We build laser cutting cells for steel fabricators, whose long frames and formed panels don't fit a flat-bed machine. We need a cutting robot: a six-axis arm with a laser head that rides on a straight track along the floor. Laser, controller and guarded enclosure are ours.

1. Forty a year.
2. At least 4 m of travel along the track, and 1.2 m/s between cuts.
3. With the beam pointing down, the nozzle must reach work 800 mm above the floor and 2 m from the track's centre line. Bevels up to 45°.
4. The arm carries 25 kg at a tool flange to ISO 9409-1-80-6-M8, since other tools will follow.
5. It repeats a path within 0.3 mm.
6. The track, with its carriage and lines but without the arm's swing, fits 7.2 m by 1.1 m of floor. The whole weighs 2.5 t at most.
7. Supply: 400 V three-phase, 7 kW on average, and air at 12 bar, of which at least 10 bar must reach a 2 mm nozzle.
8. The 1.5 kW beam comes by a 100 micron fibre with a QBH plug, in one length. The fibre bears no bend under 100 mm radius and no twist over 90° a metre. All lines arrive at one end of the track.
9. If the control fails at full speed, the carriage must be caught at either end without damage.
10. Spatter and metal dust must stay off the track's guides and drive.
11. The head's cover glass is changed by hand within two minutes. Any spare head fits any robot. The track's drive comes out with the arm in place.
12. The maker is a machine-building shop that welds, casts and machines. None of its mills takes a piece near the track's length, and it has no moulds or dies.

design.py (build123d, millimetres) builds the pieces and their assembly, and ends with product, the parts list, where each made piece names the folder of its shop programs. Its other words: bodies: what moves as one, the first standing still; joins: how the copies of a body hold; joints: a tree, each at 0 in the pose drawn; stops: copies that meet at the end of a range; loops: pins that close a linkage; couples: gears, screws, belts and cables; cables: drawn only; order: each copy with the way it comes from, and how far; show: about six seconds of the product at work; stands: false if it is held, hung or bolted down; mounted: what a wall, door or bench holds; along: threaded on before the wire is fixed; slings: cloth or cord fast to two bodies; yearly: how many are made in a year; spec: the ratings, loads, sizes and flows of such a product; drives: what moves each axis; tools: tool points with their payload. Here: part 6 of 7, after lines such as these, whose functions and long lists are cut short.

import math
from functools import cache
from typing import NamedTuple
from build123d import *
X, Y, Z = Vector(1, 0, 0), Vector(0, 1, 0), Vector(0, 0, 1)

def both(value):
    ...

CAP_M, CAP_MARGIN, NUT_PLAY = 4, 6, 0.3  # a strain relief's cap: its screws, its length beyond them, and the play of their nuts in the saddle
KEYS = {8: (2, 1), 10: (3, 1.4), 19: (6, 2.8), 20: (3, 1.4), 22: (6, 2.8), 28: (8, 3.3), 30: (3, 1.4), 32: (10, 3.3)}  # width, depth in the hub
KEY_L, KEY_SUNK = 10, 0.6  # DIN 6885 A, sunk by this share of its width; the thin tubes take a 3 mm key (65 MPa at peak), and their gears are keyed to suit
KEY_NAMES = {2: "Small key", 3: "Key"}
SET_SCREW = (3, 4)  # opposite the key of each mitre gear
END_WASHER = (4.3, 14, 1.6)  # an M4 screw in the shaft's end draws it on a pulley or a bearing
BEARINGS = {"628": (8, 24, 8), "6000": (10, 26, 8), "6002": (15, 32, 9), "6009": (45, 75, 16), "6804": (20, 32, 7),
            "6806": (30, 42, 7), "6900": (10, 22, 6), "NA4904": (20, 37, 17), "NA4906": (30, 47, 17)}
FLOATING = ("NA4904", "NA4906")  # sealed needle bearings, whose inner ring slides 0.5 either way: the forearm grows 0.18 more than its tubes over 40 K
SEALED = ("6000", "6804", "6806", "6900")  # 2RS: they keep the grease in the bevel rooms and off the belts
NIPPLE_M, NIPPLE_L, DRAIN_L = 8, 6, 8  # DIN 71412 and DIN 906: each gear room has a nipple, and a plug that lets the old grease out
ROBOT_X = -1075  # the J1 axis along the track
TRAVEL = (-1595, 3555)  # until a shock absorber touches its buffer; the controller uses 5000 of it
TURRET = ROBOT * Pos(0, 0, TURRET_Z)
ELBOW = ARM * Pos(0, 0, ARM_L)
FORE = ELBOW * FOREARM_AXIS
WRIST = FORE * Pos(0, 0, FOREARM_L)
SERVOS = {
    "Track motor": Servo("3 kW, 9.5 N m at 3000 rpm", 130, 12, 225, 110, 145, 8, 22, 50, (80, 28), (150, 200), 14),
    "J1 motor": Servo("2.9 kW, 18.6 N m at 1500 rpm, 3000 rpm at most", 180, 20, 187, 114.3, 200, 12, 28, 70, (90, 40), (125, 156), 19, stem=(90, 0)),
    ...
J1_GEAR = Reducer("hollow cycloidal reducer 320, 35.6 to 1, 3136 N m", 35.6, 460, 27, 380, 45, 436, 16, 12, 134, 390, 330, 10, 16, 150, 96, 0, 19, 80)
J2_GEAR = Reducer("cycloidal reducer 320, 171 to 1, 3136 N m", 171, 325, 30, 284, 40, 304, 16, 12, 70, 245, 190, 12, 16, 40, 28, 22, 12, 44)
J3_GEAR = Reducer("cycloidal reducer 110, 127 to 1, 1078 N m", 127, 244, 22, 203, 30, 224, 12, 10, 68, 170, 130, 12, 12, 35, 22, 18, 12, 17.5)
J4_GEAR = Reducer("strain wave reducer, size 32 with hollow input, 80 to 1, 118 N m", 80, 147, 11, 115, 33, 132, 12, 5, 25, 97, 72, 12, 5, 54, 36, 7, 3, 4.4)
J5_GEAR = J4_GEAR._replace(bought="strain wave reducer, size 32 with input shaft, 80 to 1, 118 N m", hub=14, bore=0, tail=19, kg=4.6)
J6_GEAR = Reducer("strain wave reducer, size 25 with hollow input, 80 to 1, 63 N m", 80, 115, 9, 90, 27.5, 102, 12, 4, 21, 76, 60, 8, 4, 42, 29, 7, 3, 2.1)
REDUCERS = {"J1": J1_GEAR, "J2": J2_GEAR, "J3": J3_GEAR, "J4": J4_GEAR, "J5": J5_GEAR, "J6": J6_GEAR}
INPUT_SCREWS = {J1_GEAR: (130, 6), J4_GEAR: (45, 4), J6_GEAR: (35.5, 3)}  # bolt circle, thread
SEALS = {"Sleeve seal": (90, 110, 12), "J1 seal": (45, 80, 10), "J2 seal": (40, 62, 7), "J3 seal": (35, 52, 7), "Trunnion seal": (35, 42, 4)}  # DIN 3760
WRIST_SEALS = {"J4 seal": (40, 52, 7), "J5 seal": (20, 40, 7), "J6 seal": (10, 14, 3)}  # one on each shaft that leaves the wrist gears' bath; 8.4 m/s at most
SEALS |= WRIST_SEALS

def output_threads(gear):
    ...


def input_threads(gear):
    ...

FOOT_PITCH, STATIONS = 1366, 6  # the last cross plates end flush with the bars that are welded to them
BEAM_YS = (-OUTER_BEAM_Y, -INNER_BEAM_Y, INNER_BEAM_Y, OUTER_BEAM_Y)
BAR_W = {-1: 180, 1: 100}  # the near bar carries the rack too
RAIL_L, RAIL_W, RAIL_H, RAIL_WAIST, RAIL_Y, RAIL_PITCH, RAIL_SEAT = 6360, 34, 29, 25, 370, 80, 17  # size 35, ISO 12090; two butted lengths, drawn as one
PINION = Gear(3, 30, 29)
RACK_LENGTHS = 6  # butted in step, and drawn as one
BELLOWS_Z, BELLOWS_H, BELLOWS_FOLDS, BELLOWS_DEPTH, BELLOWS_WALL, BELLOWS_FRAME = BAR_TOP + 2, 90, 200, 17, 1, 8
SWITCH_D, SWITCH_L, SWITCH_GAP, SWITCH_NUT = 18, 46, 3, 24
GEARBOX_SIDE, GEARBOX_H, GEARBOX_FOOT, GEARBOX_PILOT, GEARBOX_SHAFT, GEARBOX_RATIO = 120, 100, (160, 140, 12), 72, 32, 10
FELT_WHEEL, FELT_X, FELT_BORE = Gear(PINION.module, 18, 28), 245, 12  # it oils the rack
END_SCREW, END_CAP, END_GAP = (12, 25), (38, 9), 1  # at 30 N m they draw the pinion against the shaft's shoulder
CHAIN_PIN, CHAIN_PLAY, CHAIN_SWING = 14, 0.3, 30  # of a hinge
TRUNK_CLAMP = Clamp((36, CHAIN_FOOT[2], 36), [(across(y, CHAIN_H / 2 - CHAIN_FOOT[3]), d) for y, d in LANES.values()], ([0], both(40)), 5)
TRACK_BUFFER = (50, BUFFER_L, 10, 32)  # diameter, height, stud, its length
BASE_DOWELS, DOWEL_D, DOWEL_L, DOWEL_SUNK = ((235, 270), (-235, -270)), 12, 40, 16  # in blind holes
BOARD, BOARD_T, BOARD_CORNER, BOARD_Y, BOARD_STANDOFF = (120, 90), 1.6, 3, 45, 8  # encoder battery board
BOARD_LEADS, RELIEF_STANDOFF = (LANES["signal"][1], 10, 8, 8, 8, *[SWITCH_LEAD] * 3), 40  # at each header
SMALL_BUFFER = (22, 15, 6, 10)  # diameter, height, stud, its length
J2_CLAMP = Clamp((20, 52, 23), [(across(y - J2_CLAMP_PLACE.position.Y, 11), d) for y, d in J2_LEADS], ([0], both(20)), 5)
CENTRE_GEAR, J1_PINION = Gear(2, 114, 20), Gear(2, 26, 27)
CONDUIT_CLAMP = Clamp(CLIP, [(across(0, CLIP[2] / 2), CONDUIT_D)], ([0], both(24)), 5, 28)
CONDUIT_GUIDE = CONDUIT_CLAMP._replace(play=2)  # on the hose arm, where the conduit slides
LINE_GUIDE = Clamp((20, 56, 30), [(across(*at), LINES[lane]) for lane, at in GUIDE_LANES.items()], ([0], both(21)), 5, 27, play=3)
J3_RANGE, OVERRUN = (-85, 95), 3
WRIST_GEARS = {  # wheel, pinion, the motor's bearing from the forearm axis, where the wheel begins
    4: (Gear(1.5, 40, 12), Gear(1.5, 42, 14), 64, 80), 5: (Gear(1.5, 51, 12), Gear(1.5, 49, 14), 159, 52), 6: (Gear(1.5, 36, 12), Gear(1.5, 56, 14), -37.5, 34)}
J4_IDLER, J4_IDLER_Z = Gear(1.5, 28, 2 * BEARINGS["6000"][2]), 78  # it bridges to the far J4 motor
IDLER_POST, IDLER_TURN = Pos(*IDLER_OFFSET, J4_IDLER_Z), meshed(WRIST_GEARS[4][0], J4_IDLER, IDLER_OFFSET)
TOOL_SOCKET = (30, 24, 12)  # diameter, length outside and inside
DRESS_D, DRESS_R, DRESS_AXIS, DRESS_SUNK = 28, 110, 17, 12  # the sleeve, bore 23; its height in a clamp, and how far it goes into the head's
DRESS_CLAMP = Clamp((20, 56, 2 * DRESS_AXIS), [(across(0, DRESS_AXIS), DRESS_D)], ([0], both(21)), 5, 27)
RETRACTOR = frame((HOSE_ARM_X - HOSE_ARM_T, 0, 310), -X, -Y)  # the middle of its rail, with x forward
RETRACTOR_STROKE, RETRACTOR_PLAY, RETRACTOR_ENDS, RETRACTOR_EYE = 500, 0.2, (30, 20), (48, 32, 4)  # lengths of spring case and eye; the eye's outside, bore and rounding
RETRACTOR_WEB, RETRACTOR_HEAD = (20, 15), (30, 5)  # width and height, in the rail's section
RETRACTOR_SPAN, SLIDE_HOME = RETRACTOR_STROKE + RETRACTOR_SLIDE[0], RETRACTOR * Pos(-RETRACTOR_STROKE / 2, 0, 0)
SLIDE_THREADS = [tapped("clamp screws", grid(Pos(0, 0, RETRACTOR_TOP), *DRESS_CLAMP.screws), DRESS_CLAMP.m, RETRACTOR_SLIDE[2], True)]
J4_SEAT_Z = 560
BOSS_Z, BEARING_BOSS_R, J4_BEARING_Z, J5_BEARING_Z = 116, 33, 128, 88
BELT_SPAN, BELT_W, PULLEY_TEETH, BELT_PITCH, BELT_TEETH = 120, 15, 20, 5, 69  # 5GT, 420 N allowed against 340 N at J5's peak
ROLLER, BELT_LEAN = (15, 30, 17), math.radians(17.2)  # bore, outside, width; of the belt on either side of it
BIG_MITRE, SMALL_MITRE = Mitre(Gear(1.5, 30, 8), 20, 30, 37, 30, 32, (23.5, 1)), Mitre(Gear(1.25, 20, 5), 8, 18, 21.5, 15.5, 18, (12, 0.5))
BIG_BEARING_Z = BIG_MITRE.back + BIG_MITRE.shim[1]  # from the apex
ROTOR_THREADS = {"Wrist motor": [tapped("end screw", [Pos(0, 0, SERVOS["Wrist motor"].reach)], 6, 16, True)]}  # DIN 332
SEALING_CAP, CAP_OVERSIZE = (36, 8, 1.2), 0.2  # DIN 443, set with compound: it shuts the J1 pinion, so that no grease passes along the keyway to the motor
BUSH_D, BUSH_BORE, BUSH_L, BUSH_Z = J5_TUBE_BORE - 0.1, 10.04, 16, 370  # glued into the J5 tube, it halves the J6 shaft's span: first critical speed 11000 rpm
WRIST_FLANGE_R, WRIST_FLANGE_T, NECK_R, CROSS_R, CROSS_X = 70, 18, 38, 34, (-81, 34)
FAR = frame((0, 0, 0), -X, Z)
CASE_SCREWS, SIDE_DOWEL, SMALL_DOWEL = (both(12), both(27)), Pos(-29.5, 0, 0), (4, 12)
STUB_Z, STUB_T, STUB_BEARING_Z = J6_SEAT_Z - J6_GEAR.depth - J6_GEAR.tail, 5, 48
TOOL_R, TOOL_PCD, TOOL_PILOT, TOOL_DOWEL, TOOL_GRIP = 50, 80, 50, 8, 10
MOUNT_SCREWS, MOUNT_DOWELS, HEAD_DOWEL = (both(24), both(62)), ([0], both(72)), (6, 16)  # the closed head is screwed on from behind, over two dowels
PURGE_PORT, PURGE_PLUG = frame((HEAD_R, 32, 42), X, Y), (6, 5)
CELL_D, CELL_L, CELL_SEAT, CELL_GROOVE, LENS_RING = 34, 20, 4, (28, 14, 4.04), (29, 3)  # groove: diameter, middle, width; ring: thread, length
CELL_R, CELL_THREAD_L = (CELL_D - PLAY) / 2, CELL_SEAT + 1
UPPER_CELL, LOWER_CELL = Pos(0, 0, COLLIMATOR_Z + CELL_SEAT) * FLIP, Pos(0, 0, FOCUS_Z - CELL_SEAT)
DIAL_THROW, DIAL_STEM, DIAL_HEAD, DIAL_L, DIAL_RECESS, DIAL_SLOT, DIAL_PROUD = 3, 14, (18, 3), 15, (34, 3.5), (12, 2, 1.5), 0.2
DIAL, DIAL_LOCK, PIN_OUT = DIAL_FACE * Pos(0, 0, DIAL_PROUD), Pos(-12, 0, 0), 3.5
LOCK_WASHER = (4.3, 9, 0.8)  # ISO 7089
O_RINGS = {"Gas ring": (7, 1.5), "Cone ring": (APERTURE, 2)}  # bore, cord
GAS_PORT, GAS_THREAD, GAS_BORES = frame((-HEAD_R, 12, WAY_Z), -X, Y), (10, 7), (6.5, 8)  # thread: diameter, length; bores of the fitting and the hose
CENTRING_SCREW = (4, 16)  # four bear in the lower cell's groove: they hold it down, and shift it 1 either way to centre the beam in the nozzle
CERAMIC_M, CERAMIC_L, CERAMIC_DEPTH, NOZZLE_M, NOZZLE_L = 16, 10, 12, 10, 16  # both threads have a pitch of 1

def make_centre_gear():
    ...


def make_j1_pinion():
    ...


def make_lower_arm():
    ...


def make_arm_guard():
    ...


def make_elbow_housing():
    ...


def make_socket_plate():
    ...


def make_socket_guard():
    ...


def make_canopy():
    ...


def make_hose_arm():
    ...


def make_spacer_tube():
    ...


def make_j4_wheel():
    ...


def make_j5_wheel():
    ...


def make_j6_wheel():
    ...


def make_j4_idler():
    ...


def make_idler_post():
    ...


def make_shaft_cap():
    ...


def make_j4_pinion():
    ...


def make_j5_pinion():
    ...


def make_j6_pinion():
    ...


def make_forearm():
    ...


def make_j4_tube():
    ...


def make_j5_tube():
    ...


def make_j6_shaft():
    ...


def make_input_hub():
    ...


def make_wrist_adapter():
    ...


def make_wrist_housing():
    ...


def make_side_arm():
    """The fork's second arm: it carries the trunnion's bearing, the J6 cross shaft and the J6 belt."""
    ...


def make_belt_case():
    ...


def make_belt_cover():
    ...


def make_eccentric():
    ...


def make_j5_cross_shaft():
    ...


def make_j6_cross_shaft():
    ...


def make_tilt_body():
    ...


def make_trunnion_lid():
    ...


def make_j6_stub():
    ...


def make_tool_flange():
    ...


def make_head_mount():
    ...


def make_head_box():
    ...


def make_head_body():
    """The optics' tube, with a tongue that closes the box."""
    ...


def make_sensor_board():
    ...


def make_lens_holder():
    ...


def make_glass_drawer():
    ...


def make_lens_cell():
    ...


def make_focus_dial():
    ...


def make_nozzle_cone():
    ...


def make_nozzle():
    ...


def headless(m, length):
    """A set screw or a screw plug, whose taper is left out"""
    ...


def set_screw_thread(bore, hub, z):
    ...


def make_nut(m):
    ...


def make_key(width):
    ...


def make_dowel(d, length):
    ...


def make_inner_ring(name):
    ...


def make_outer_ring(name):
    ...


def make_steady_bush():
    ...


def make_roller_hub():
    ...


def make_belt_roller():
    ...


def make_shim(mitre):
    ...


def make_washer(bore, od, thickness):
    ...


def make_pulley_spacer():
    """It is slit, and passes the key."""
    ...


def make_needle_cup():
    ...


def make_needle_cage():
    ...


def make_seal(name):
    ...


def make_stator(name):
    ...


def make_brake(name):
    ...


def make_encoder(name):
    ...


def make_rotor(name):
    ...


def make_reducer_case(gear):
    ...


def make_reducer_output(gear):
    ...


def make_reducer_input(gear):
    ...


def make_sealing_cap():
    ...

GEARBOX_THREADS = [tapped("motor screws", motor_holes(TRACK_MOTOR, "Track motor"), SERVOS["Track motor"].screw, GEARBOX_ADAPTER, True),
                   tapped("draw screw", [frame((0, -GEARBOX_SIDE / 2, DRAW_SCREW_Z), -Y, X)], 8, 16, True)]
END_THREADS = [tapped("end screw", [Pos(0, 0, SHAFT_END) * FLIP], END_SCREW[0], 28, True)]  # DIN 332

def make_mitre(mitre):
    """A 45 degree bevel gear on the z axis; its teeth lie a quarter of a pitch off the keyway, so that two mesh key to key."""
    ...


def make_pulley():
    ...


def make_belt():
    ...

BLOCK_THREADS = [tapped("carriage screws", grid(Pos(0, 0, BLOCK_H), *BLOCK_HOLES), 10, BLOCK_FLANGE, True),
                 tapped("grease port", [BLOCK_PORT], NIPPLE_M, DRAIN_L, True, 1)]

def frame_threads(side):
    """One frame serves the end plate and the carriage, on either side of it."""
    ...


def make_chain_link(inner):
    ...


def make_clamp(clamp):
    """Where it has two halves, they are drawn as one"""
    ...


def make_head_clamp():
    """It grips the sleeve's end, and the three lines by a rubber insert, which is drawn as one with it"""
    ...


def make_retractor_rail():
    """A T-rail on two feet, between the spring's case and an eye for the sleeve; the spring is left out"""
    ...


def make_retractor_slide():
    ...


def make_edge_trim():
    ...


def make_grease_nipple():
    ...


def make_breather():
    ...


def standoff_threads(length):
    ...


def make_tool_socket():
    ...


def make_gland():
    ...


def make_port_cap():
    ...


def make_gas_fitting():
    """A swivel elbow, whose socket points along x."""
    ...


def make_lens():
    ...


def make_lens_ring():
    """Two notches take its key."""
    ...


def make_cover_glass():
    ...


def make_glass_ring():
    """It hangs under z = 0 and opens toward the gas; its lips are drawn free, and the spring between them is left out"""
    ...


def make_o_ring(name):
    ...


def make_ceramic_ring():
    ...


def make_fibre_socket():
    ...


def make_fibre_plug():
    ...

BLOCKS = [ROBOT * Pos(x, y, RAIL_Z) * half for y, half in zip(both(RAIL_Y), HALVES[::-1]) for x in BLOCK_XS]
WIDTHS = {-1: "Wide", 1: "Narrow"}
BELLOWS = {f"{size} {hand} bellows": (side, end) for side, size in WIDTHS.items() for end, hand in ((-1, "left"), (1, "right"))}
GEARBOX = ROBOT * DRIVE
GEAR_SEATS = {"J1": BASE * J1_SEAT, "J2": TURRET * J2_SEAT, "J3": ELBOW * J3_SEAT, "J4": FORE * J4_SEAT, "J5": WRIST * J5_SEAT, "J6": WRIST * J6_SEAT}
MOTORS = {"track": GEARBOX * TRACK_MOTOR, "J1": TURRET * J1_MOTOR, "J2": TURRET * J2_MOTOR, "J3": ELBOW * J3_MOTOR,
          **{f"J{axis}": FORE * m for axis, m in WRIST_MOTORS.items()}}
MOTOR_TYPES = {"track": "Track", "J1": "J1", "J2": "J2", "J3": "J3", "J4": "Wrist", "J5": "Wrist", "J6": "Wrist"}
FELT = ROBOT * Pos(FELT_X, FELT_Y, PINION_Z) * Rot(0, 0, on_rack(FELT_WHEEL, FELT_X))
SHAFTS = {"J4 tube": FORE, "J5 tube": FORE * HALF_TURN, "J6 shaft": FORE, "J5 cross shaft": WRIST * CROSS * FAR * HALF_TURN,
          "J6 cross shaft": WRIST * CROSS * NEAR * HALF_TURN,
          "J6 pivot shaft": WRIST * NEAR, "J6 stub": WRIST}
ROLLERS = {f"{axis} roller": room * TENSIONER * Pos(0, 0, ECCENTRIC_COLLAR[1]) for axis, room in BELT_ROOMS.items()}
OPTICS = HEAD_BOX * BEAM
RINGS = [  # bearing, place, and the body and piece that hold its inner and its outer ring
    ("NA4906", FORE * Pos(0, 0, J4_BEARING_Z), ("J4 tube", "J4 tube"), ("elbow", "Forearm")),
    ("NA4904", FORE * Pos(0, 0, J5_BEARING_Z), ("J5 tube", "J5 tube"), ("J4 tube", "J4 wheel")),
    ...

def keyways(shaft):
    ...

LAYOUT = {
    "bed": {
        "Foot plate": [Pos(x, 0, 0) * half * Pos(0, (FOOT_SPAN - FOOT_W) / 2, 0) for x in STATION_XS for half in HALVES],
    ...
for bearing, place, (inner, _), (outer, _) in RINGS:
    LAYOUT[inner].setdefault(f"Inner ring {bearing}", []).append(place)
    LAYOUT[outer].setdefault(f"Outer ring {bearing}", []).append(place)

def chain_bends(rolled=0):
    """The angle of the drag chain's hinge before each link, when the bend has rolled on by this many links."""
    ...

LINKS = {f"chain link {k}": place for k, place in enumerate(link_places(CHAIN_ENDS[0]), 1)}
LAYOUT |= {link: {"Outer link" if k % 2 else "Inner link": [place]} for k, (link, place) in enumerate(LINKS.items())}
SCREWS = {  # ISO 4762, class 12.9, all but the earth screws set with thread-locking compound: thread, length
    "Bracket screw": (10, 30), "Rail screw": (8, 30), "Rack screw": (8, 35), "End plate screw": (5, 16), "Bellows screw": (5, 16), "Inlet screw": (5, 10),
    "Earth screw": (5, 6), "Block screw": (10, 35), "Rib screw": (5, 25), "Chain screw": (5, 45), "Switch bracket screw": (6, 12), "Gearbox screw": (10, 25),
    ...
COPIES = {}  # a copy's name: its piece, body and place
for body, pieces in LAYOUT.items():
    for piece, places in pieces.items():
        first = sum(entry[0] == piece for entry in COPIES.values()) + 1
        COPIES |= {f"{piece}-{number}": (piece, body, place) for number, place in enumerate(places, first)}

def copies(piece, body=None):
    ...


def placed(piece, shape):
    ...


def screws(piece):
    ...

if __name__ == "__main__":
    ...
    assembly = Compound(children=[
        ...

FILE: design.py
        *placed("Lead clamp", make_clamp(J2_CLAMP)),  # Lead clamp
        *screws("Lead clamp screw"),  # Lead clamp screw
        *placed("Grease nipple", make_grease_nipple()),  # Grease nipple
        *placed("Drain plug", headless(NIPPLE_M, DRAIN_L)),  # Drain plug
        *placed("J1 reducer input", make_reducer_input(J1_GEAR)),  # J1 reducer input
        *placed("Centre gear", make_centre_gear()),  # Centre gear
        *screws("Centre gear screw"),  # Centre gear screw
        *placed("Sleeve seal", make_seal("Sleeve seal")),  # Sleeve seal
        *placed("J1 rotor", make_rotor("J1 motor")),  # J1 rotor
        *placed("J1 pinion", make_j1_pinion()),  # J1 pinion
        *placed("Sealing cap", make_sealing_cap()),  # Sealing cap
        *placed("Inner ring 6009", make_inner_ring("6009")),  # Inner ring 6009
        *placed("Outer ring 6009", make_outer_ring("6009")),  # Outer ring 6009
        *placed("J2 rotor", make_rotor("J2 motor")),  # J2 rotor
        *placed("J2 reducer input", make_reducer_input(J2_GEAR)),  # J2 reducer input
        *placed("J2 reducer output", make_reducer_output(J2_GEAR)),  # J2 reducer output
        *placed("Lower arm", make_lower_arm()),  # Lower arm
        *screws("Hip screw"),  # Hip screw
        *placed("J3 reducer output", make_reducer_output(J3_GEAR)),  # J3 reducer output
        *screws("Knuckle screw"),  # Knuckle screw
        *placed("Arm guard", make_arm_guard()),  # Arm guard
        *placed("Edge trim", make_edge_trim()),  # Edge trim
        *placed("Conduit guide", make_clamp(CONDUIT_GUIDE)),  # Conduit guide
        *placed("Conduit clamp", make_clamp(CONDUIT_CLAMP)),  # Conduit clamp
        *screws("Clamp screw"),  # Clamp screw
        *placed("Line guide", make_clamp(LINE_GUIDE)),  # Line guide
        *screws("Guide screw"),  # Guide screw
        *placed("Elbow housing", make_elbow_housing()),  # Elbow housing
        *placed("J3 reducer case", make_reducer_case(J3_GEAR)),  # J3 reducer case
        *screws("J3 case screw"),  # J3 case screw
        *placed("J3 seal", make_seal("J3 seal")),  # J3 seal
        *placed("J3 stator", make_stator("J3 motor")),  # J3 stator
        *placed("J3 brake", make_brake("J3 motor")),  # J3 brake
        *placed("J3 encoder", make_encoder("J3 motor")),  # J3 encoder
        *screws("J3 motor screw"),  # J3 motor screw
        *placed("Wrist stator", make_stator("Wrist motor")),  # Wrist stator
        *placed("Wrist brake", make_brake("Wrist motor")),  # Wrist brake
        *placed("Wrist encoder", make_encoder("Wrist motor")),  # Wrist encoder
        *screws("Wrist motor screw"),  # Wrist motor screw
        *placed("Socket plate", make_socket_plate()),  # Socket plate
        *placed("Socket guard", make_socket_guard()),  # Socket guard
        *screws("Socket plate screw"),  # Socket plate screw
        *placed("Tool socket", make_tool_socket()),  # Tool socket
        *placed("Canopy", make_canopy()),  # Canopy
        *placed("Weld nut", make_nut(5)),  # Weld nut
        *placed("Hose arm", make_hose_arm()),  # Hose arm
        *placed("Spacer tube", make_spacer_tube()),  # Spacer tube
        *screws("Hose arm screw"),  # Hose arm screw
        *placed("Retractor rail", make_retractor_rail()),  # Retractor rail
        *placed("Retractor slide", make_retractor_slide()),  # Retractor slide
        *screws("Retractor screw"),  # Retractor screw
        *placed("Dress clamp", make_clamp(DRESS_CLAMP)),  # Dress clamp
        *placed("Head clamp", make_head_clamp()),  # Head clamp
        *screws("Dress screw"),  # Dress screw
        *placed("End clamp", make_clamp(CONDUIT_CLAMP)),  # End clamp
        *placed("Forearm", make_forearm()),  # Forearm
        *screws("Forearm screw"),  # Forearm screw
        *placed("J4 reducer case", make_reducer_case(J4_GEAR)),  # J4 reducer case
        *screws("Wrist case screw"),  # Wrist case screw
        *placed("Outer ring 6806", make_outer_ring("6806")),  # Outer ring 6806
        *placed("J3 rotor", make_rotor("J3 motor")),  # J3 rotor
        *placed("J3 reducer input", make_reducer_input(J3_GEAR)),  # J3 reducer input
        *placed("Wrist rotor", make_rotor("Wrist motor")),  # Wrist rotor
        *placed("J4 pinion", make_j4_pinion()),  # J4 pinion
        *placed("Shaft cap", make_shaft_cap()),  # Shaft cap
        *screws("Long cap screw"),  # Long cap screw
        *screws("Cap screw"),  # Cap screw
        *placed("Idler post", make_idler_post()),  # Idler post
        *placed("J4 idler", make_j4_idler()),  # J4 idler
        *placed("End washer", make_washer(*END_WASHER)),  # End washer
        *screws("End screw"),  # End screw
        *placed("J5 pinion", make_j5_pinion()),  # J5 pinion
        *placed("J6 pinion", make_j6_pinion()),  # J6 pinion
        *placed("J4 tube", make_j4_tube()),  # J4 tube
        *placed("J4 wheel", make_j4_wheel()),  # J4 wheel
        *placed("Key", make_key(3)),  # Key
        *placed("Small key", make_key(2)),  # Small key
        *placed("Input hub", make_input_hub()),  # Input hub
        *screws("Hub screw"),  # Hub screw
        *placed("J4 reducer input", make_reducer_input(J4_GEAR)),  # J4 reducer input
        *placed("Inner ring 6806", make_inner_ring("6806")),  # Inner ring 6806
        *placed("Inner ring NA4906", make_inner_ring("NA4906")),  # Inner ring NA4906
        *placed("Outer ring NA4906", make_outer_ring("NA4906")),  # Outer ring NA4906
        *placed("Outer ring NA4904", make_outer_ring("NA4904")),  # Outer ring NA4904
        *placed("J4 seal", make_seal("J4 seal")),  # J4 seal
        *placed("J5 seal", make_seal("J5 seal")),  # J5 seal
        *placed("J6 seal", make_seal("J6 seal")),  # J6 seal
        *placed("Breather", make_breather()),  # Breather
        *placed("Forearm plug", headless(NIPPLE_M, DRAIN_L)),  # Forearm plug
        *placed("J5 tube", make_j5_tube()),  # J5 tube
        *placed("J5 wheel", make_j5_wheel()),  # J5 wheel
        *placed("Large mitre gear", make_mitre(BIG_MITRE)),  # Large mitre gear
        *placed("Set screw", headless(*SET_SCREW)),  # Set screw
        *placed("Large shim", make_shim(BIG_MITRE)),  # Large shim
        *placed("Small shim", make_shim(SMALL_MITRE)),  # Small shim
        *placed("Needle cup", make_needle_cup()),  # Needle cup
        *placed("Steady bush", make_steady_bush()),  # Steady bush
        *placed("Inner ring NA4904", make_inner_ring("NA4904")),  # Inner ring NA4904
        *placed("Outer ring 6000", make_outer_ring("6000")),  # Outer ring 6000
        *placed("Inner ring 6804", make_inner_ring("6804")),  # Inner ring 6804
        *placed("J6 shaft", make_j6_shaft()),  # J6 shaft
        *placed("J6 wheel", make_j6_wheel()),  # J6 wheel
        *placed("Small mitre gear", make_mitre(SMALL_MITRE)),  # Small mitre gear
        *placed("Needle cage", make_needle_cage()),  # Needle cage
        *placed("Inner ring 6000", make_inner_ring("6000")),  # Inner ring 6000
        *placed("Inner ring 628", make_inner_ring("628")),  # Inner ring 628
        *placed("Outer ring 628", make_outer_ring("628")),  # Outer ring 628
        *placed("J4 reducer output", make_reducer_output(J4_GEAR)),  # J4 reducer output
        *placed("Wrist adapter", make_wrist_adapter()),  # Wrist adapter
        *screws("Adapter screw"),  # Adapter screw
        *placed("Wrist housing", make_wrist_housing()),  # Wrist housing
        *screws("Wrist flange screw"),  # Wrist flange screw
        *placed("J5 reducer case", make_reducer_case(J5_GEAR)),  # J5 reducer case
        *placed("Side arm", make_side_arm()),  # Side arm
        *placed("Belt case", make_belt_case()),  # Belt case
        *placed("Belt cover", make_belt_cover()),  # Belt cover
        *screws("Side arm screw"),  # Side arm screw
        *screws("Belt case screw"),  # Belt case screw
        *screws("Belt cover screw"),  # Belt cover screw
        *placed("Belt", make_belt()),  # Belt
        *placed("Side dowel", make_dowel(*SMALL_DOWEL)),  # Side dowel
        *placed("Trunnion seal", make_seal("Trunnion seal")),  # Trunnion seal
        *placed("Eccentric", make_eccentric()),  # Eccentric
        *screws("Eccentric screw"),  # Eccentric screw
        *placed("Roller hub", make_roller_hub()),  # Roller hub
        *placed("Belt roller", make_belt_roller()),  # Belt roller
        *placed("Pulley spacer", make_pulley_spacer()),  # Pulley spacer
        *placed("Outer ring 6804", make_outer_ring("6804")),  # Outer ring 6804
        *placed("Inner ring 6900", make_inner_ring("6900")),  # Inner ring 6900
        *placed("Outer ring 6900", make_outer_ring("6900")),  # Outer ring 6900
        *placed("J5 cross shaft", make_j5_cross_shaft()),  # J5 cross shaft
        *placed("Pulley", make_pulley()),  # Pulley
        *placed("J5 reducer input", make_reducer_input(J5_GEAR)),  # J5 reducer input
        *placed("J6 cross shaft", make_j6_cross_shaft()),  # J6 cross shaft
        *placed("J5 reducer output", make_reducer_output(J5_GEAR)),  # J5 reducer output
        *placed("Tilt body", make_tilt_body()),  # Tilt body
        *screws("Tilt screw"),  # Tilt screw
        *placed("Trunnion lid", make_trunnion_lid()),  # Trunnion lid
        *screws("Lid screw"),  # Lid screw
        *placed("J6 reducer case", make_reducer_case(J6_GEAR)),  # J6 reducer case
        *screws("J6 case screw"),  # J6 case screw
        *placed("Outer ring 6002", make_outer_ring("6002")),  # Outer ring 6002
        *placed("J6 stub", make_j6_stub()),  # J6 stub
        *screws("Stub screw"),  # Stub screw
        *placed("J6 reducer input", make_reducer_input(J6_GEAR)),  # J6 reducer input
        *placed("Inner ring 6002", make_inner_ring("6002")),  # Inner ring 6002
        *placed("J6 reducer output", make_reducer_output(J6_GEAR)),  # J6 reducer output
        *placed("Tool flange", make_tool_flange()),  # Tool flange
        *screws("Flange screw"),  # Flange screw
        *placed("Tool dowel", make_dowel(TOOL_DOWEL, 2 * TOOL_DOWEL)),  # Tool dowel
        *placed("Head mount", make_head_mount()),  # Head mount
        *screws("Mount screw"),  # Mount screw
        *placed("Head box", make_head_box()),  # Head box
        *screws("Head screw"),  # Head screw
        *placed("Head dowel", make_dowel(*HEAD_DOWEL)),  # Head dowel
        *placed("Purge plug", headless(*PURGE_PLUG)),  # Purge plug
        *placed("Sensor board", make_sensor_board()),  # Sensor board
        *placed("Port cap", make_port_cap()),  # Port cap
        *placed("Gland", make_gland()),  # Gland
        *placed("Head body", make_head_body()),  # Head body
        *screws("Side screw"),  # Side screw
        *placed("Gas fitting", make_gas_fitting()),  # Gas fitting
        *placed("Collimating lens", make_lens()),  # Collimating lens
        *placed("Focusing lens", make_lens()),  # Focusing lens
        *placed("Lens cell", make_lens_cell()),  # Lens cell
        *placed("Lens ring", make_lens_ring()),  # Lens ring
        *placed("Focus dial", make_focus_dial()),  # Focus dial
        *placed("Focus pin", make_dowel(*SMALL_DOWEL)),  # Focus pin
        *placed("Lock washer", make_washer(*LOCK_WASHER)),  # Lock washer
        *screws("Lock screw"),  # Lock screw
        *placed("Centring screw", headless(*CENTRING_SCREW)),  # Centring screw
        *placed("Glass drawer", make_glass_drawer()),  # Glass drawer
        *screws("Drawer screw"),  # Drawer screw
        *placed("Cover glass", make_cover_glass()),  # Cover glass
        *placed("Glass ring", make_glass_ring()),  # Glass ring
        *placed("Gas ring", make_o_ring("Gas ring")),  # Gas ring
        *placed("Cone ring", make_o_ring("Cone ring")),  # Cone ring
        *placed("Lens holder", make_lens_holder()),  # Lens holder
        *placed("Nozzle cone", make_nozzle_cone()),  # Nozzle cone
        *screws("Cone screw"),  # Cone screw
        *placed("Ceramic ring", make_ceramic_ring()),  # Ceramic ring
        *placed("Nozzle", make_nozzle()),  # Nozzle
        *placed("Fibre socket", make_fibre_socket()),  # Fibre socket
        *screws("Socket screw"),  # Socket screw
        *placed("Fibre plug", make_fibre_plug()),  # Fibre plug
        *placed("Inner link", make_chain_link(inner=True)),  # Inner link
        *placed("Outer link", make_chain_link(inner=False)),  # Outer link
    ])

# ================================================================ The product
VIOLET, GREY, PALE, BLACKED, BRIGHT = "#2d1d8f paint", "#55565a paint", "#d6d6d6 paint", "blackened steel", "bright steel"
S235, DC01, C45, CASE_STEEL, ALLOY_STEEL = "mild steel S235", "steel DC01", "steel C45", "case-hardening steel 16MnCr5", "alloy steel 42CrMo4"
A356, AL6061 = "aluminium A356", "aluminium 6061-T6"
BED_WELDMENT = ("Foot plate", "Cross plate", "Beam", "Beam plug", "Rack bar", "Rail bar", "Switch strip", "Zone strip", "Trough", "Deck", "Stop pad")
ON_CARRIAGE = ("Bellows rib", "Bellows gusset", "Window rib", "Pedestal wall", "Pedestal gusset", "Edge wedge", "Bellows tab", "Striker", "Post foot")
CARRIAGE_WELDMENT = ("Carriage plate", *ON_CARRIAGE, "Robot plate", "Post", "Post gusset", "Shelf gusset", "Chain shelf")
STRIP_ENDS = ("Left strip end", "Right strip end")
MADE = [
    (S235, VIOLET, (*BED_WELDMENT, *CARRIAGE_WELDMENT, "Wide end plate", "Narrow end plate", "Hatch",
                    "Box cover", "Stop block", "Dog", "Tail plate", "Socket plate", "Socket guard", "Hose arm", "Spacer tube")),
    (S235, GREY, ("Rack tray", "Switch bracket")),
    (S235, PALE, ("Buffer bracket", "Bracket foot", "Bracket rib")),
    (DC01, VIOLET, ("Harness hood", "Arm guard", "Canopy", "Side skirt", "Left skirt", "Right skirt")),
    ("cast iron", VIOLET, ("Base",)),
    ("ductile iron", VIOLET, ("Turret", "Lower arm")),
    (A356, VIOLET, ("Elbow housing", "Forearm", "Wrist housing", "Tilt body")),
    (AL6061, VIOLET, ("Wrist adapter", "Side arm", "Belt case", "Belt cover")),
    (AL6061, PALE, ("Head mount", "Head box", "Head body", "Nozzle cone")),
    (AL6061, "#1a1a1a anodised", ("Lens holder", "Lens cell", "Glass drawer")),
    ("brass C360", "brass", ("Focus dial",)),
    (C45, VIOLET, ("Trunnion lid",)),
    (C45, BLACKED, ("Input hub", "Pinion cap", "Shaft cap", "Eccentric", "Cable sleeve")),
    (C45, "nickel", ("Tool flange",)),
    (ALLOY_STEEL, BRIGHT, ("J4 tube", "J5 tube", "J6 shaft", "J5 cross shaft", "J6 cross shaft", "J6 stub", "Idler post", "J4 idler",
                           *(f"J{axis} {gear}" for axis in WRIST_GEARS for gear in ("wheel", "pinion")))),
    (CASE_STEEL, BRIGHT, ("Track pinion", "Centre gear", "J1 pinion")),
    ("copper", "copper", ("Nozzle",)),
    ("PA12", "#141414 plastic", ("Board clamp", "Board cap", "Window clamp", "Window cap")),
    ("PVC", VIOLET, STRIP_ENDS),
    ("FR4", "green plastic", ("Battery board", "Sensor board"))]


def xyz(place, *offset):
    return [round(v, 3) for v in (place * Pos(*offset)).position]


def way_of(place, *local):
    return [round(v, 5) for v in (place * Pos(*local or (0, 0, 1))).position - place.position]


def threads(sets):
    return [{"male": False, "d": holes.d, "pitch": holes.pitch, "from": xyz(p), "to": xyz(p, 0, 0, -holes.depth)} for holes in sets for p in holes.places]


def thread(d, pitch, z0, z1, male=True):
    return [{"male": male, "d": d, "pitch": pitch, "from": [0, 0, z0], "to": [0, 0, z1]}]


def bought(name, material, finish, grams, threaded=(), **more):
    return {"bought": name, "material": material, "finish": finish, "grams": round(grams, 1), **({"threads": threaded} if threaded else {}), **more}


GUIDE = f"profile rail with two flanged carriages, size 35, {RAIL_L} long in two butted lengths, 49.5 kN"
TRACK_GEARBOX = "single-stage hypoid servo gearbox 120, 10 to 1, 190 N m, 285 N m peak"
RETRACTOR_UNIT = f"linear dress-pack retractor for {DRESS_D} mm sleeve, {RETRACTOR_STROKE} stroke, constant-force return spring 30 N"
NEEDLE_BEARING = "caged needle bearing with drawn cup, 10 x 14 x 10"
PIECES = {name: {"folder": name.lower().replace(" ", "_"), "material": material, "finish": finish} for material, finish, names in MADE for name in names}
PIECES |= {name: {"bought": f"ISO4762 M{m}x{length}", "finish": "zinc steel" if name in LAYOUT["tool"] else BLACKED} for name, (m, length) in SCREWS.items()}
PIECES["Rack tray"]["folder"] = "deck"
PIECES["Nozzle"]["threads"] = thread(NOZZLE_M, 1, 2, 7)
PIECES["Lens cell"]["threads"] = thread(LENS_RING[0], 1, 0, CELL_THREAD_L, False)
for kind in dict.fromkeys(MOTOR_TYPES.values()):
    servo = SERVOS[f"{kind} motor"]
    for part, share, material, finish in (("stator", 0.62, "steel", VIOLET), ("rotor", 0.22, "steel", BRIGHT),
                                          ("brake", 0.13, "steel", VIOLET), ("encoder", 0.03, "aluminium", VIOLET)):
        PIECES[f"{kind} {part}"] = bought(f"AC servo motor 400 V, {servo.rating}, with 24 V brake and safety-rated absolute encoder", material, finish, 1000 * servo.kg * share)
PIECES["Wrist rotor"]["threads"] = threads(ROTOR_THREADS["Wrist motor"])
for axis, gear in REDUCERS.items():
    PIECES[f"{axis} reducer case"] = bought(gear.bought, "steel", VIOLET, 470 * gear.kg)
    PIECES[f"{axis} reducer output"] = bought(gear.bought, "steel", VIOLET if gear is J1_GEAR else BRIGHT, 480 * gear.kg, threads(output_threads(gear)))
    PIECES[f"{axis} reducer input"] = bought(gear.bought, "steel", BRIGHT, (110 if gear in INPUT_SCREWS else 40) * gear.kg, threads(input_threads(gear)))
for name, (bore, od, width) in BEARINGS.items():
    for part, share in (("Inner", 0.25), ("Outer", 0.75)):
        sealed = bought(f"{'needle roller' if name in FLOATING else 'ball'} bearing {name}-2RS, {bore} x {od} x {width}", "bearing steel", BRIGHT, share * (od ** 2 - bore ** 2) * width / 235)
        PIECES[f"{part} ring {name}"] = sealed if name in SEALED + FLOATING else {"bought": f"BEARING {name}"}
for name, (bore, od, width) in SEALS.items():
    PIECES[name] = bought(f"rotary shaft seal {bore} x {od} x {width}, type A, {'fkm' if name in WRIST_SEALS else 'nbr'}", "rubber", "black rubber", (od ** 2 - bore ** 2) * width / 1500)
for name, (side, end) in BELLOWS.items():
    PIECES[name] = bought(f"way cover bellows {BAR_W[side]} x {BELLOWS_H}, {BELLOWS_FOLDS} folds, flame-resistant",
                          "fabric", "#141414 fabric", 12 * BAR_W[side] + 600, flexible=True)
    PIECES[f"{WIDTHS[side]} bellows frame"] = bought(f"bellows end frame {BAR_W[side]} x {BELLOWS_H}, tapped M5", "steel",
                                                     "black paint", 3.4 * BAR_W[side], threads(frame_threads(side)))
PIECES |= {
    "Rail": bought(GUIDE, "bearing steel", "ground steel", 6.3 * RAIL_L),
    "Runner block": bought(GUIDE, "bearing steel", "ground steel", 1550, threads(BLOCK_THREADS)),
    "Rack": bought(f"hardened and ground rack, module 3, 30 x 30, in {RACK_LENGTHS} lengths of 999", C45, BLACKED, 36000),
    **{name: bought("steel-filled epoxy resin, poured in place", "resin", "dark grey plastic", grams) for name, grams in (("Rail seat", 1890), ("Rack seat", 985))},
    "Felt wheel": bought("felt lubricating pinion, module 3, 18 teeth, bore 12", "felt", "#d6d6d6 fabric", 22),
    "Felt axle": bought("axle for felt lubricating pinion, 12 mm, stud M10 with oil way", "steel", BLACKED, 65, thread(10, 1.5, 0, -10)),
    "Gearbox case": bought(TRACK_GEARBOX, "steel", VIOLET, 9000, threads(GEARBOX_THREADS)),
    "Gearbox output": bought(TRACK_GEARBOX, "steel", BRIGHT, 2200, threads(END_THREADS)),
    "Gearbox input": bought(TRACK_GEARBOX, "steel", BRIGHT, 600),
    **{f"{kind} link": bought("self-supporting drag chain 48 x 86 for a free run of 2.75 m, 67 links and two end links", "PA6", "#141414 plastic", grams)
       for kind, grams in (("Inner", 73), ("Outer", 68), ("End", 100))},
    "Pinion screw": {"bought": "ISO10642 M{}x{}".format(*END_SCREW), "finish": BLACKED},
    **{name: {"bought": "ISO4026 M{}x{}".format(*size), "finish": BLACKED} for name, size in (("Set screw", SET_SCREW), ("Centring screw", CENTRING_SCREW), ("Purge plug", PURGE_PLUG))},
    **{name: {"bought": "ISO2338 {}x{}".format(*size)} for name, size in (("Side dowel", SMALL_DOWEL), ("Focus pin", SMALL_DOWEL), ("Head dowel", HEAD_DOWEL))},
    "Lock washer": {"bought": "ISO7089 M4"},
    "Lens ring": bought("lens retaining ring M29x1, bore 24", "aluminium", "#1a1a1a anodised", 1.6, thread(LENS_RING[0], 1, 0, LENS_RING[1])),

    **{name: bought(f"two-bolt split strain relief clamp for {', '.join(str(d) for _, d in clamp.leads)} mm", "PP", "#141414 plastic", grams)
       for name, clamp, grams in (("Trunk clamp", TRUNK_CLAMP, 75), ("Lead clamp", J2_CLAMP, 17))},
    "Lead clip": bought("twin saddle clip for 4 mm leads, one screw M4", "PA6", "#141414 plastic", 1.3),
    "Line guide": bought("two-bolt sliding guide for lines of 10, 10 and 6 mm, bores 13 and 9", "PP", "#141414 plastic", 22),
    "Retractor rail": bought(RETRACTOR_UNIT, "aluminium", "#1a1a1a anodised", 990),
    "Retractor slide": bought(RETRACTOR_UNIT, "aluminium", "#1a1a1a anodised", 115, threads(SLIDE_THREADS)),  # its rollers are left out
    "Dress clamp": bought(f"two-bolt split clamp for {DRESS_D} mm sleeve", "PP", "#141414 plastic", 22),
    "Head clamp": bought(f"two-bolt split clamp for {DRESS_D} mm sleeve, with strain relief insert for 10, 10 and 6 mm", "PP", "#141414 plastic", 25),
    "Earth terminal": bought("bare crimp ring terminal M5, 4 to 6 mm2", "copper", "tin", 1.4),
    "Weld nut": {"bought": "ISO4032 M5", "finish": VIOLET},
    "Cap nut": {"bought": f"ISO4032 M{CAP_M}", "finish": "zinc steel"},
    "Buffer nut": {"bought": f"ISO4032 M{TRACK_BUFFER[2]}", "finish": "zinc steel"},
    "Inlet": bought("heavy-duty connector 500 V 35 A, power and signal inserts, earth, split entry for fibre and hose", "aluminium", "dark grey paint", 900),
    "Power plug": bought("modular heavy-duty connector 500 V, 9 poles of 40 A, 28 of 16 A and earth, surface housing", "aluminium", "dark grey paint", 350),
    "Track buffer": bought("solid polyurethane stop buffer 50 x 25, 70 Shore D, on a steel plate with stud M10", "rubber", "#d6d6d6 rubber", 120, thread(10, 1.5, 0, -TRACK_BUFFER[3])),
    "Shock absorber": bought("hydraulic safety shock absorber, size 45, 75 stroke, 2000 J, spring return, with rectangular flange", "steel", BLACKED, 1850),
    "Axis buffer": bought("rubber stop buffer 22 x 15, stud M6", "rubber", VIOLET, 11, thread(6, 1, 0, -SMALL_BUFFER[3])),
    "Proximity switch": bought("fail-safe inductive proximity switch M18, 24 V, 5 mm, two pulsed outputs, PL d, with lock nut", "brass", "#3a3a3c paint", 70, thread(SWITCH_D, 1, 0, -10)),
    "Grease nipple": bought("cone lubricator, straight, thread M8x1 by 6", "steel", VIOLET, 4.4, thread(NIPPLE_M, 1, 0, -NIPPLE_L)),
    **{name: bought("socket screw plug M8x1 by 8, with thread sealant", "steel", VIOLET, 2.5, thread(NIPPLE_M, 1, 0, -DRAIN_L)) for name in ("Drain plug", "Forearm plug")},
    "Sealing cap": bought(f"push-in sealing cap DIN 443, {SEALING_CAP[0]} mm", "steel", "zinc steel", 16),
    "Breather": bought("screw-in breather M8x1 with oil-repellent membrane, tight in any position", "stainless steel 304", BRIGHT, 6, thread(NIPPLE_M, 1, 0, -NIPPLE_L)),
    **{name: bought(f"male-female hexagon standoff M3 x {length} + 4, 5.5 across flats, brass", "brass", "brass", 0.21 * length,
                    thread(3, 0.5, 0, -4) + threads(standoff_threads(length))) for name, length in (("Standoff", BOARD_STANDOFF), ("Long standoff", RELIEF_STANDOFF))},
    "Conduit clamp": bought("two-bolt conduit clamp for 34 mm", "PP", "#2d1d8f plastic", 40),
    "Conduit guide": bought("two-bolt sliding guide for 34 mm conduit, bore 36", "PP", "#2d1d8f plastic", 36),
    "Edge trim": bought("round edge protector 12 mm for 2 mm sheet, cut 36 long", "PVC", "#141414 plastic", 5),
    "End clamp": bought("two-bolt conduit clamp for 34 mm, black", "PP", "#141414 plastic", 40),
    "Port cap": bought("blanking plug M12x1.5", "brass", "nickel", 14, thread(12, 1.5, 0, -8)),
    "Tool socket": bought("circular panel socket M20, 12 poles, 24 V 4 A, with cap", "zinc", VIOLET, 60, thread(20, 1.5, 0, -TOOL_SOCKET[2])),
    "Base dowel": {"bought": f"ISO2338 {DOWEL_D}x{DOWEL_L}"},
    "Tool dowel": {"bought": f"ISO2338 {TOOL_DOWEL}x{2 * TOOL_DOWEL}"},
    **{name: bought(f"parallel key DIN6885 A {w} x {w} x {KEY_L}, steel C45", C45, BRIGHT, w * w * KEY_L / 130) for w, name in KEY_NAMES.items()},
    "Needle cup": bought(NEEDLE_BEARING, "case-hardened sheet steel", BRIGHT, 2.3),
    "Needle cage": bought(NEEDLE_BEARING, "bearing steel 100Cr6", BRIGHT, 1.8),
    **{f"{part} ring 6009": bought("ball bearing 6009, open, 45 x 75 x 16", "bearing steel", BRIGHT, 120) for part in ("Inner", "Outer")},
    "Steady bush": bought(f"oil-filled sintered bronze bush 10 x {BUSH_D} x {BUSH_L}", "bronze", "bronze", 5.4),
    **{f"{size} mitre gear": bought(f"mitre gear, module {mitre.gear.module}, {mitre.gear.teeth} hardened teeth, soft hub finished to order with bore {mitre.bore} and {KEYS[mitre.bore][0]} mm keyway",
                                    C45, BLACKED, grams, threads(set_screw_thread(mitre.bore, mitre.hub_d, mitre.screw)))
       for size, mitre, grams in (("Large", BIG_MITRE, 85), ("Small", SMALL_MITRE, 22))},
    **{f"{size} shim": bought("shim ring {} x {} x {}, from a set in steps of 0.05".format(mitre.bore, *mitre.shim), "steel", BRIGHT, grams)
       for size, mitre, grams in (("Large", BIG_MITRE, 0.9), ("Small", SMALL_MITRE, 0.2))},
    "Pulley": bought("timing pulley 5GT, 20 teeth, 15 mm belt, stepped bore 10, keyway", "steel", BLACKED, 75),
    "Pulley spacer": bought("slit spacer ring 10.2 x 13.6 x 6", "steel", BRIGHT, 3),
    "End washer": bought("shaft end washer {} x {} x {}".format(*END_WASHER), "steel", BLACKED, 1.7),
    "Belt": bought(f"timing belt 5GT, {BELT_W} wide, endless, {BELT_TEETH * BELT_PITCH} long, {BELT_TEETH} teeth", "rubber", "black rubber", 19, flexible=True),
    **{name: bought("flat belt idler 30 x 17 on two sealed ball rows, bore 15", "bearing steel", BRIGHT, grams) for name, grams in (("Roller hub", 14), ("Belt roller", 44))},
    "Gland": bought("low sealing bush M12x1.5 for 6 mm", "brass", "nickel", 9, thread(12, 1.5, 0, -8)),
    "Gas fitting": bought("push-in swivel elbow M10x1 with seal, 10 mm tube, 20 bar", "brass", "nickel", 36, thread(GAS_THREAD[0], 1, 0, -GAS_THREAD[1])),
    "Glass ring": bought("spring-energised PTFE face seal 24 x 28 x 3.3 with retaining bead, for a cover glass, 25 bar", "PTFE", "white plastic", 0.8, flexible=True),
    **{name: {"bought": f"ORING {bore}x{cord}"} for name, (bore, cord) in O_RINGS.items()},
    "Collimating lens": bought("fused silica lens 28 mm, f 103, coated for 1070 nm", "glass", "clear", 7.5),
    "Focusing lens": bought("fused silica lens 28 mm, f 150, coated for 1070 nm", "glass", "clear", 7.5),
    "Cover glass": bought("fused silica cover glass 28 x 4", "glass", "clear", 5.4),
    "Ceramic ring": bought("ceramic nozzle holder M16x1 to M10x1, with face seal and sensing contact", "ceramic", "white plastic", 15,
                           thread(CERAMIC_M, 1, 0, 9) + thread(NOZZLE_M, 1, -CERAMIC_L, 9, False)),
    "Fibre socket": bought("QBH fibre socket with bayonet lock", "stainless steel 304", PALE, 340),
    "Fibre plug": bought("QBH plug of the 100 micron process fibre, air-cooled, 1.5 kW", "stainless steel 304", "#141414 plastic", 260)}


def one(piece, body=None, index=0):
    return copies(piece, body)[index]


def joined(how, first, second):
    """Each of the first copies to the second; to one of its copies each, if these are as many."""
    first, second = ([*copies(side)] or [side] if isinstance(side, str) else side for side in (first, second))
    return [[a, second[k % len(second)], how] for k, a in enumerate(first)]


CROSS_PLATES = [copies("Cross plate")[:STATIONS], copies("Cross plate")[STATIONS:]]
BEAMS = [copies("Beam")[:len(BEAM_YS)], copies("Beam")[len(BEAM_YS):]]
JOINS = [  # "glue" on a shaft or in a bore is retaining compound, and gears and hubs are keyed too; the gear rooms' still faces are sealed with compound
    *[[cross, one("Foot plate", index=k // 2 * 2 + side), "weld"] for k, cross in enumerate(copies("Cross plate")) for side in (0, 1)],
    *[join for half in (0, 1) for piece in (*BEAMS[half], *(one(name, index=half) for name in ("Trough", "Deck", "Rack tray", "Rack bar")))
      for join in joined("weld", CROSS_PLATES[half], piece)],
    *joined("weld", *BEAMS), *joined("weld", "Beam plug", "Beam"),
    *joined("weld", "Rack bar", [half[0] for half in BEAMS]), *joined("weld", "Rail bar", [half[-1] for half in BEAMS]),
    *[join for half in BEAMS for join in joined("weld", ["Switch strip-1", "Zone strip-1"], [half[0], half[-1]])],
    *joined("glue", "Rack bar", "Rail seat-1"), *joined("glue", "Rail bar", "Rail seat-2"), *joined("glue", "Rack bar", "Rack seat"),
    *joined("glue", [f"{name}-1" for name in STRIP_ENDS], [half[0] for half in BEAMS]),
    *joined("weld", "Stop pad", [BEAMS[1][2], BEAMS[0][2]]), *joined("weld", "Striker-2", "Bellows rib"),
    *joined("weld", "Buffer bracket", "Bracket foot"), *joined("weld", "Bracket rib", "Bracket foot"), *joined("weld", "Bracket rib", "Buffer bracket"),
    *[join for piece in ON_CARRIAGE for join in joined("weld", piece, "Carriage plate")],
    *[join for piece in ON_CARRIAGE[:5] for join in joined("weld", piece, "Robot plate")],
    *joined("weld", "Pedestal wall", ["Bellows gusset-1", "Bellows rib-1"]), *joined("weld", "Pedestal wall", "Window rib"),
    *joined("weld", "Pedestal gusset", "Pedestal wall"),
    *[join for piece in ("Post foot", "Post gusset", "Shelf gusset", "Chain shelf") for join in joined("weld", piece, "Post")],
    *joined("weld", "Post gusset", "Post foot"), *joined("weld", "Shelf gusset", "Chain shelf"),
    *[join for name, (side, end) in BELLOWS.items() for join in joined("glue", copies(f"{WIDTHS[side]} bellows frame")[end > 0::2], name)],
    *joined("press", "Base dowel", "Robot plate"), *joined("press", "Tool dowel", "Tool flange"), *joined("glue", "Cable sleeve", "Turret"),
    *joined("press", ["J1 seal-1", "J2 seal-1"], "Turret"), *joined("press", "J3 seal", "Elbow housing"), *joined("press", "Sleeve seal", "Centre gear"),
    *joined("glue", "Input hub", "J4 tube"), *joined("press", "Track pinion", "Gearbox output"), *joined("glue", "Edge trim", "Arm guard"),
    *joined("press", "Idler post", "Forearm"), *joined("press", "Side dowel", "Wrist housing"), *joined("press", "Trunnion seal", "Side arm"),
    *joined("glue", "Roller hub", "Eccentric"), *joined("press", "Head dowel", "Head mount"), *joined("press", "Focus pin", "Focus dial"),
    *joined("glue", [f"J{axis} wheel-1" for axis in WRIST_GEARS], ["J4 tube-1", "J5 tube-1", "J6 shaft-1"]),
    *joined("press", [f"{name}-1" for name in WRIST_SEALS], ["Forearm-1", "J4 wheel-1", "J5 tube-1"]),
    *joined("press", "Needle cup", "J5 tube"), *joined("glue", "Steady bush", "J5 tube"), *joined("press", "Sealing cap", "J1 pinion"),
    *joined("weld", copies("Weld nut", "elbow"), "Canopy"), *joined("weld", copies("Weld nut", "lower arm"), "Arm guard"),
    *joined("weld", "Socket guard", "Socket plate"), *joined("snap", "Glass ring", "Glass drawer"),
    *joined("press", "Fibre plug", "Fibre socket")]  # a bayonet holds it, and lets go by hand


def ring_copies(index):
    """The inner and the outer ring of one of the bearings, each with the copy that holds it."""
    name, place, *holders = RINGS[index]
    return {copy: one(piece, body) for part, (body, piece) in zip(("Inner", "Outer"), holders) for copy in copies(f"{part} ring {name}", body) if COPIES[copy][2] is place}


# The light presses of the bearings' rings are backed by retaining compound
JOINS += [[*pair, "press"] for index in range(len(RINGS)) for pair in ring_copies(index).items()]


def hinge(name, on, moves, place, limits=None):
    return {"name": name, "type": "hinge", "on": on, "moves": moves, "at": xyz(place), "axis": way_of(place), **({"range": list(limits)} if limits else {})}


def spinner(body, on, place):
    return hinge(body, on, body, place)


JOINTS = [
    {"name": "track", "type": "slide", "on": "bed", "moves": "carriage", "at": xyz(BLOCKS[0], 0, 0, RAIL_H / 2), "axis": [1, 0, 0], "range": list(TRAVEL)},
    hinge("J1", "carriage", "turret", GEAR_SEATS["J1"], both(170)),
    hinge("J2", "turret", "lower arm", GEAR_SEATS["J2"], (-160, 90)),  # far forward, the controller keeps the arm off floor, bed and carriage
    hinge("J3", "lower arm", "elbow", GEAR_SEATS["J3"], J3_RANGE),
    hinge("J4", "elbow", "wrist", GEAR_SEATS["J4"], both(360)),  # with the head's fibre on, the controller keeps J4 and J6 to half of their ranges and to 300 together, and J5 to 110
    hinge("J5", "wrist", "tilt", GEAR_SEATS["J5"], both(125)),
    hinge("J6", "tilt", "tool", GEAR_SEATS["J6"], both(360)),
    spinner("track pinion", "carriage", GEARBOX), spinner("felt wheel", "carriage", FELT), spinner("J1 centre gear", "turret", TURRET),
    *[spinner(f"{axis} rotor", on, MOTORS[axis]) for axis, on in zip(MOTORS, ("carriage", "turret", "turret", *["elbow"] * 4))],
    spinner("J4 tube", "elbow", FORE * Pos(0, 0, J4_BEARING_Z)), spinner("J5 tube", "wrist", FORE * Pos(0, 0, J4_SEAT_Z)),
    spinner("J6 shaft", "wrist", FORE * Pos(0, 0, J4_SEAT_Z)),
    spinner("J5 cross shaft", "wrist", SHAFTS["J5 cross shaft"] * Pos(0, 0, BIG_BEARING_Z)), spinner("J5 input", "wrist", WRIST * FAR * Pos(0, 0, -CROSS_X[0])),
    *[spinner(shaft, on, SHAFTS[shaft] * Pos(0, 0, CROSS_X[1])) for shaft, on in (("J6 cross shaft", "wrist"), ("J6 pivot shaft", "tilt"))],
    spinner("J6 stub", "tilt", WRIST * Pos(0, 0, STUB_BEARING_Z)), spinner("J4 idler", "elbow", FORE * IDLER_POST * Pos(0, 0, J4_IDLER.face / 2)),
    *[spinner(roller, "wrist", place * Pos(0, 0, ROLLER[2] / 2)) for roller, place in ROLLERS.items()],
    spinner("focus dial", "tool", OPTICS * DIAL * Pos(0, 0, -DIAL_L / 2)) | {"holds_by": ["Lock washer-1", "Focus dial-1"]},
    {"name": "collimator", "type": "slide", "on": "tool", "moves": "collimator", "at": xyz(OPTICS * UPPER_CELL, 0, 0, CELL_SEAT), "axis": way_of(OPTICS), "range": list(both(DIAL_THROW))},
    {"name": "retractor", "type": "slide", "on": "elbow", "moves": "retractor slide", "at": xyz(ELBOW * SLIDE_HOME, 0, 0, RETRACTOR_WEB[1]),
     "axis": way_of(RETRACTOR, 1, 0, 0), "range": [0, RETRACTOR_STROKE]},
    # The stops inside the links, which keep the bend to its radius and the upper run straight, are not drawn
    *[hinge(link, on, link, LINKS[link] * Rot(90, 0, 0), (-bend, CHAIN_SWING - bend)) | {"limp": True} for on, link, bend in zip(("bed", *LINKS), LINKS, chain_bends())]]


def reduced(follows, axis, sign):
    return {"follows": follows, "drive": axis, "ratio": sign * REDUCERS[axis].ratio, "between": [f"{axis} reducer input-1", f"{axis} reducer output-1"], "unit": True}


def geared(follows, drive, ratio, *between):
    return {"follows": follows, "drive": drive, "ratio": ratio, "between": list(between)}


def belted(follows, drive, belt):
    return {"follows": follows, "drive": drive, "between": [one("Pulley", follows), one("Pulley", drive)], "belt": belt}


def mitred(follows, drive, size, ratio):
    return geared(follows, drive, ratio, one(f"{size} mitre gear", follows), one(f"{size} mitre gear", drive))


COUPLES = [  # a couple follows one joint, but the J5 shaft also turns with J4, and the J6 shaft with J4 and J5; the controller adds these turns
    geared("track pinion", "track", -math.degrees(1 / PINION.pitch_r), "Track pinion-1", "Rack-1"),
    geared("felt wheel", "track", -math.degrees(1 / FELT_WHEEL.pitch_r), "Felt wheel-1", "Rack-1"),
    geared("track rotor", "track pinion", GEARBOX_RATIO, "Gearbox input-1", "Gearbox output-1") | {"unit": True},
    reduced("J1 centre gear", "J1", 1), geared("J1 rotor", "J1 centre gear", CENTRE_GEAR.teeth / J1_PINION.teeth, "J1 pinion-1", "Centre gear-1"),
    reduced("J2 rotor", "J2", 1), reduced("J3 rotor", "J3", -1), reduced("J4 tube", "J4", -1), reduced("J5 input", "J5", 1), reduced("J6 stub", "J6", -1),
    belted("J5 cross shaft", "J5 input", "Belt-1"), mitred("J5 tube", "J5 cross shaft", "Large", 1),
    mitred("J6 pivot shaft", "J6 stub", "Small", -1), belted("J6 cross shaft", "J6 pivot shaft", "Belt-2"), mitred("J6 shaft", "J6 cross shaft", "Small", 1),
    geared("J4 idler", "J4 tube", -WRIST_GEARS[4][0].teeth / J4_IDLER.teeth, "J4 idler-1", "J4 wheel-1"),
    geared("J4 rotor", "J4 idler", -J4_IDLER.teeth / WRIST_GEARS[4][1].teeth, "J4 pinion-1", "J4 idler-1"),
    *[geared(f"J{axis} rotor", shaft, -WRIST_GEARS[axis][0].teeth / WRIST_GEARS[axis][1].teeth, f"J{axis} pinion-1", f"J{axis} wheel-1")
      for axis, shaft in ((5, "J5 tube"), (6, "J6 shaft"))]]

# Rated and peak load, and speed. No load is above what the gearing bears or the motor gives, whose peak is three times its rating.
RATINGS = {"track": (1980, 5900, 1200), "J1": (2300, 6000, 104), "J2": (3136, 7840, 104), "J3": (1078, 2695, 138),
           "J4": (118, 304, 300), "J5": (118, 304, 223), "J6": (63, 137, 333)}
DRIVES = [{"joint": axis, "by": [one(f"{MOTOR_TYPES[axis]} stator", index=max(k - 4, 0)), one(f"{MOTOR_TYPES[axis]} rotor", f"{axis} rotor")],
           "rated": rated, "peak": peak, "speed": speed, "brake": True,
           **({"with": f"J{k - 1}"} if k > 4 else {})} for k, (axis, (rated, peak, speed)) in enumerate(RATINGS.items())]


def named(items):
    """Copies from names of copies, names of pieces and (piece, body) pairs."""
    return [name for item in items for name in (copies(*item) if isinstance(item, tuple) else copies(item) or [item])]


def put(*items, way=None, travel=150):
    """Puts each item in turn, down its own z axis unless a way is given; copies that come the same way go together."""
    steps = []
    for item in items:
        ways = {}
        for name in named([item]):
            ways.setdefault(tuple(way or way_of(COPIES[name][2])), []).append(name)
        steps += [{"put": names, "from": list(towards), "travel": SCREWS[item][1] + 10 if item in SCREWS else travel} for towards, names in ways.items()]
    return steps


def unit(way, *items, travel=250):
    return [{"put": named(items), "from": list(way), "travel": travel}]


def group(name, way, *steps, travel=800):
    return [{"group": name, "steps": [step for some in steps for step in some]}, {"put": [f"@{name}"], "from": list(way), "travel": travel}]


def motor(axis, way):
    kind = MOTOR_TYPES[axis]
    index = max(list(MOTORS).index(axis) - 4, 0)
    return unit(way, *(one(f"{kind} {part}", index=index) for part in ("stator", "brake", "encoder", "rotor")))


def reducer(axis, way):
    return unit(way, *(f"{axis} reducer {part}" for part in ("case", "output", "input")))


def rings(index, way):
    return unit(way, *ring_copies(index))


def key(shaft, index, sunk=0):
    """A key that lies sunk in a room is brought along its shaft first, from this far."""
    kinds = [kind for kind, _ in keyways(shaft)]
    name = one(kinds[index], shaft, kinds[:index].count(kinds[index]))
    return [{"put": [name], "path": [way_of(COPIES[name][2], 0, 0, 5), way_of(COPIES[name][2], sunk, 0, 0)]}] if sunk else put(name)


def earthed(body):
    return put(("Earth terminal", body), ("Earth screw", body))


def mitre_on(shaft, size, way, index=0):
    return put((f"{size} shim", shaft), way=way) + key(shaft, index) + put((f"{size} mitre gear", shaft), way=way) + put(one("Set screw", shaft), travel=60)


def cross_shaft(shaft, first_ring, housing):
    """A J6 cross shaft with its two bearings, in the piece that carries it; then its keys and its mitre gear."""
    return [*put(housing), *group(f"{shaft} and bearing", -X, put(("J6 cross shaft", shaft)), rings(first_ring, -X)),
            *rings(first_ring + 1, X), *key(shaft, 1, 40), *mitre_on(shaft, "Small", -X)]


def relieved(name, body):
    """The saddle goes on with its nuts; the leads are laid in, and the cap is screwed down on them."""
    place = COPIES[one(f"{name} clamp")][2]
    return [*group(f"{name} saddle", way_of(place), put(f"{name} clamp"), put(("Cap nut", body), travel=20), travel=60), *put(f"{name} clamp screw"),
            *put(f"{name} cap", way=way_of(place, 0, 1, 0), travel=30), *put(f"{name} cap screw")]


def fastened(body):
    return put(("End washer", body), ("End screw", body), travel=40)


def belt_drive(number, way, *shafts):
    """The belt goes on slack with both pulleys; the roller is lowered beside it, and tightens it."""
    return [*put(*(("Pulley spacer", shaft) for shaft in shafts)),
            *group(f"belt {number} and pulleys", way, put(*(("Pulley", shaft) for shaft in shafts)), [{"put": [f"Belt-{number}"], "in_place": "wound"}], travel=60),
            *fastened(shafts[0]), *fastened(shafts[1]),
            *group(f"tensioner {number}", way, put(f"Eccentric-{number}"), unit(way, f"Roller hub-{number}", f"Belt roller-{number}"), travel=60),
            *put(f"Eccentric screw-{number}")]


def in_cell(lens, body, mouth, way):
    return group(f"{lens} in its cell", way, put(("Lens cell", body), lens, ("Lens ring", body), way=mouth))


FORWARD = -Y
UNDER_THE_SEAT = [[screw for screw in copies("Block screw") if (at := COPIES[screw][2].position).X < ROBOT_X and 0 < side * at.Y < RAIL_Y] for side in both(1)]
ORDER = [
    *put("Foot plate", "Cross plate", way=Z), *unit(Z, *BEAMS[0]), *unit(Z, *BEAMS[1]), *put("Beam plug"),
    *put(*named(["Trough", "Deck", "Rack tray", "Rack bar", "Rail bar"]), "Stop pad", way=Z), *put("Switch strip", "Zone strip", *STRIP_ENDS),
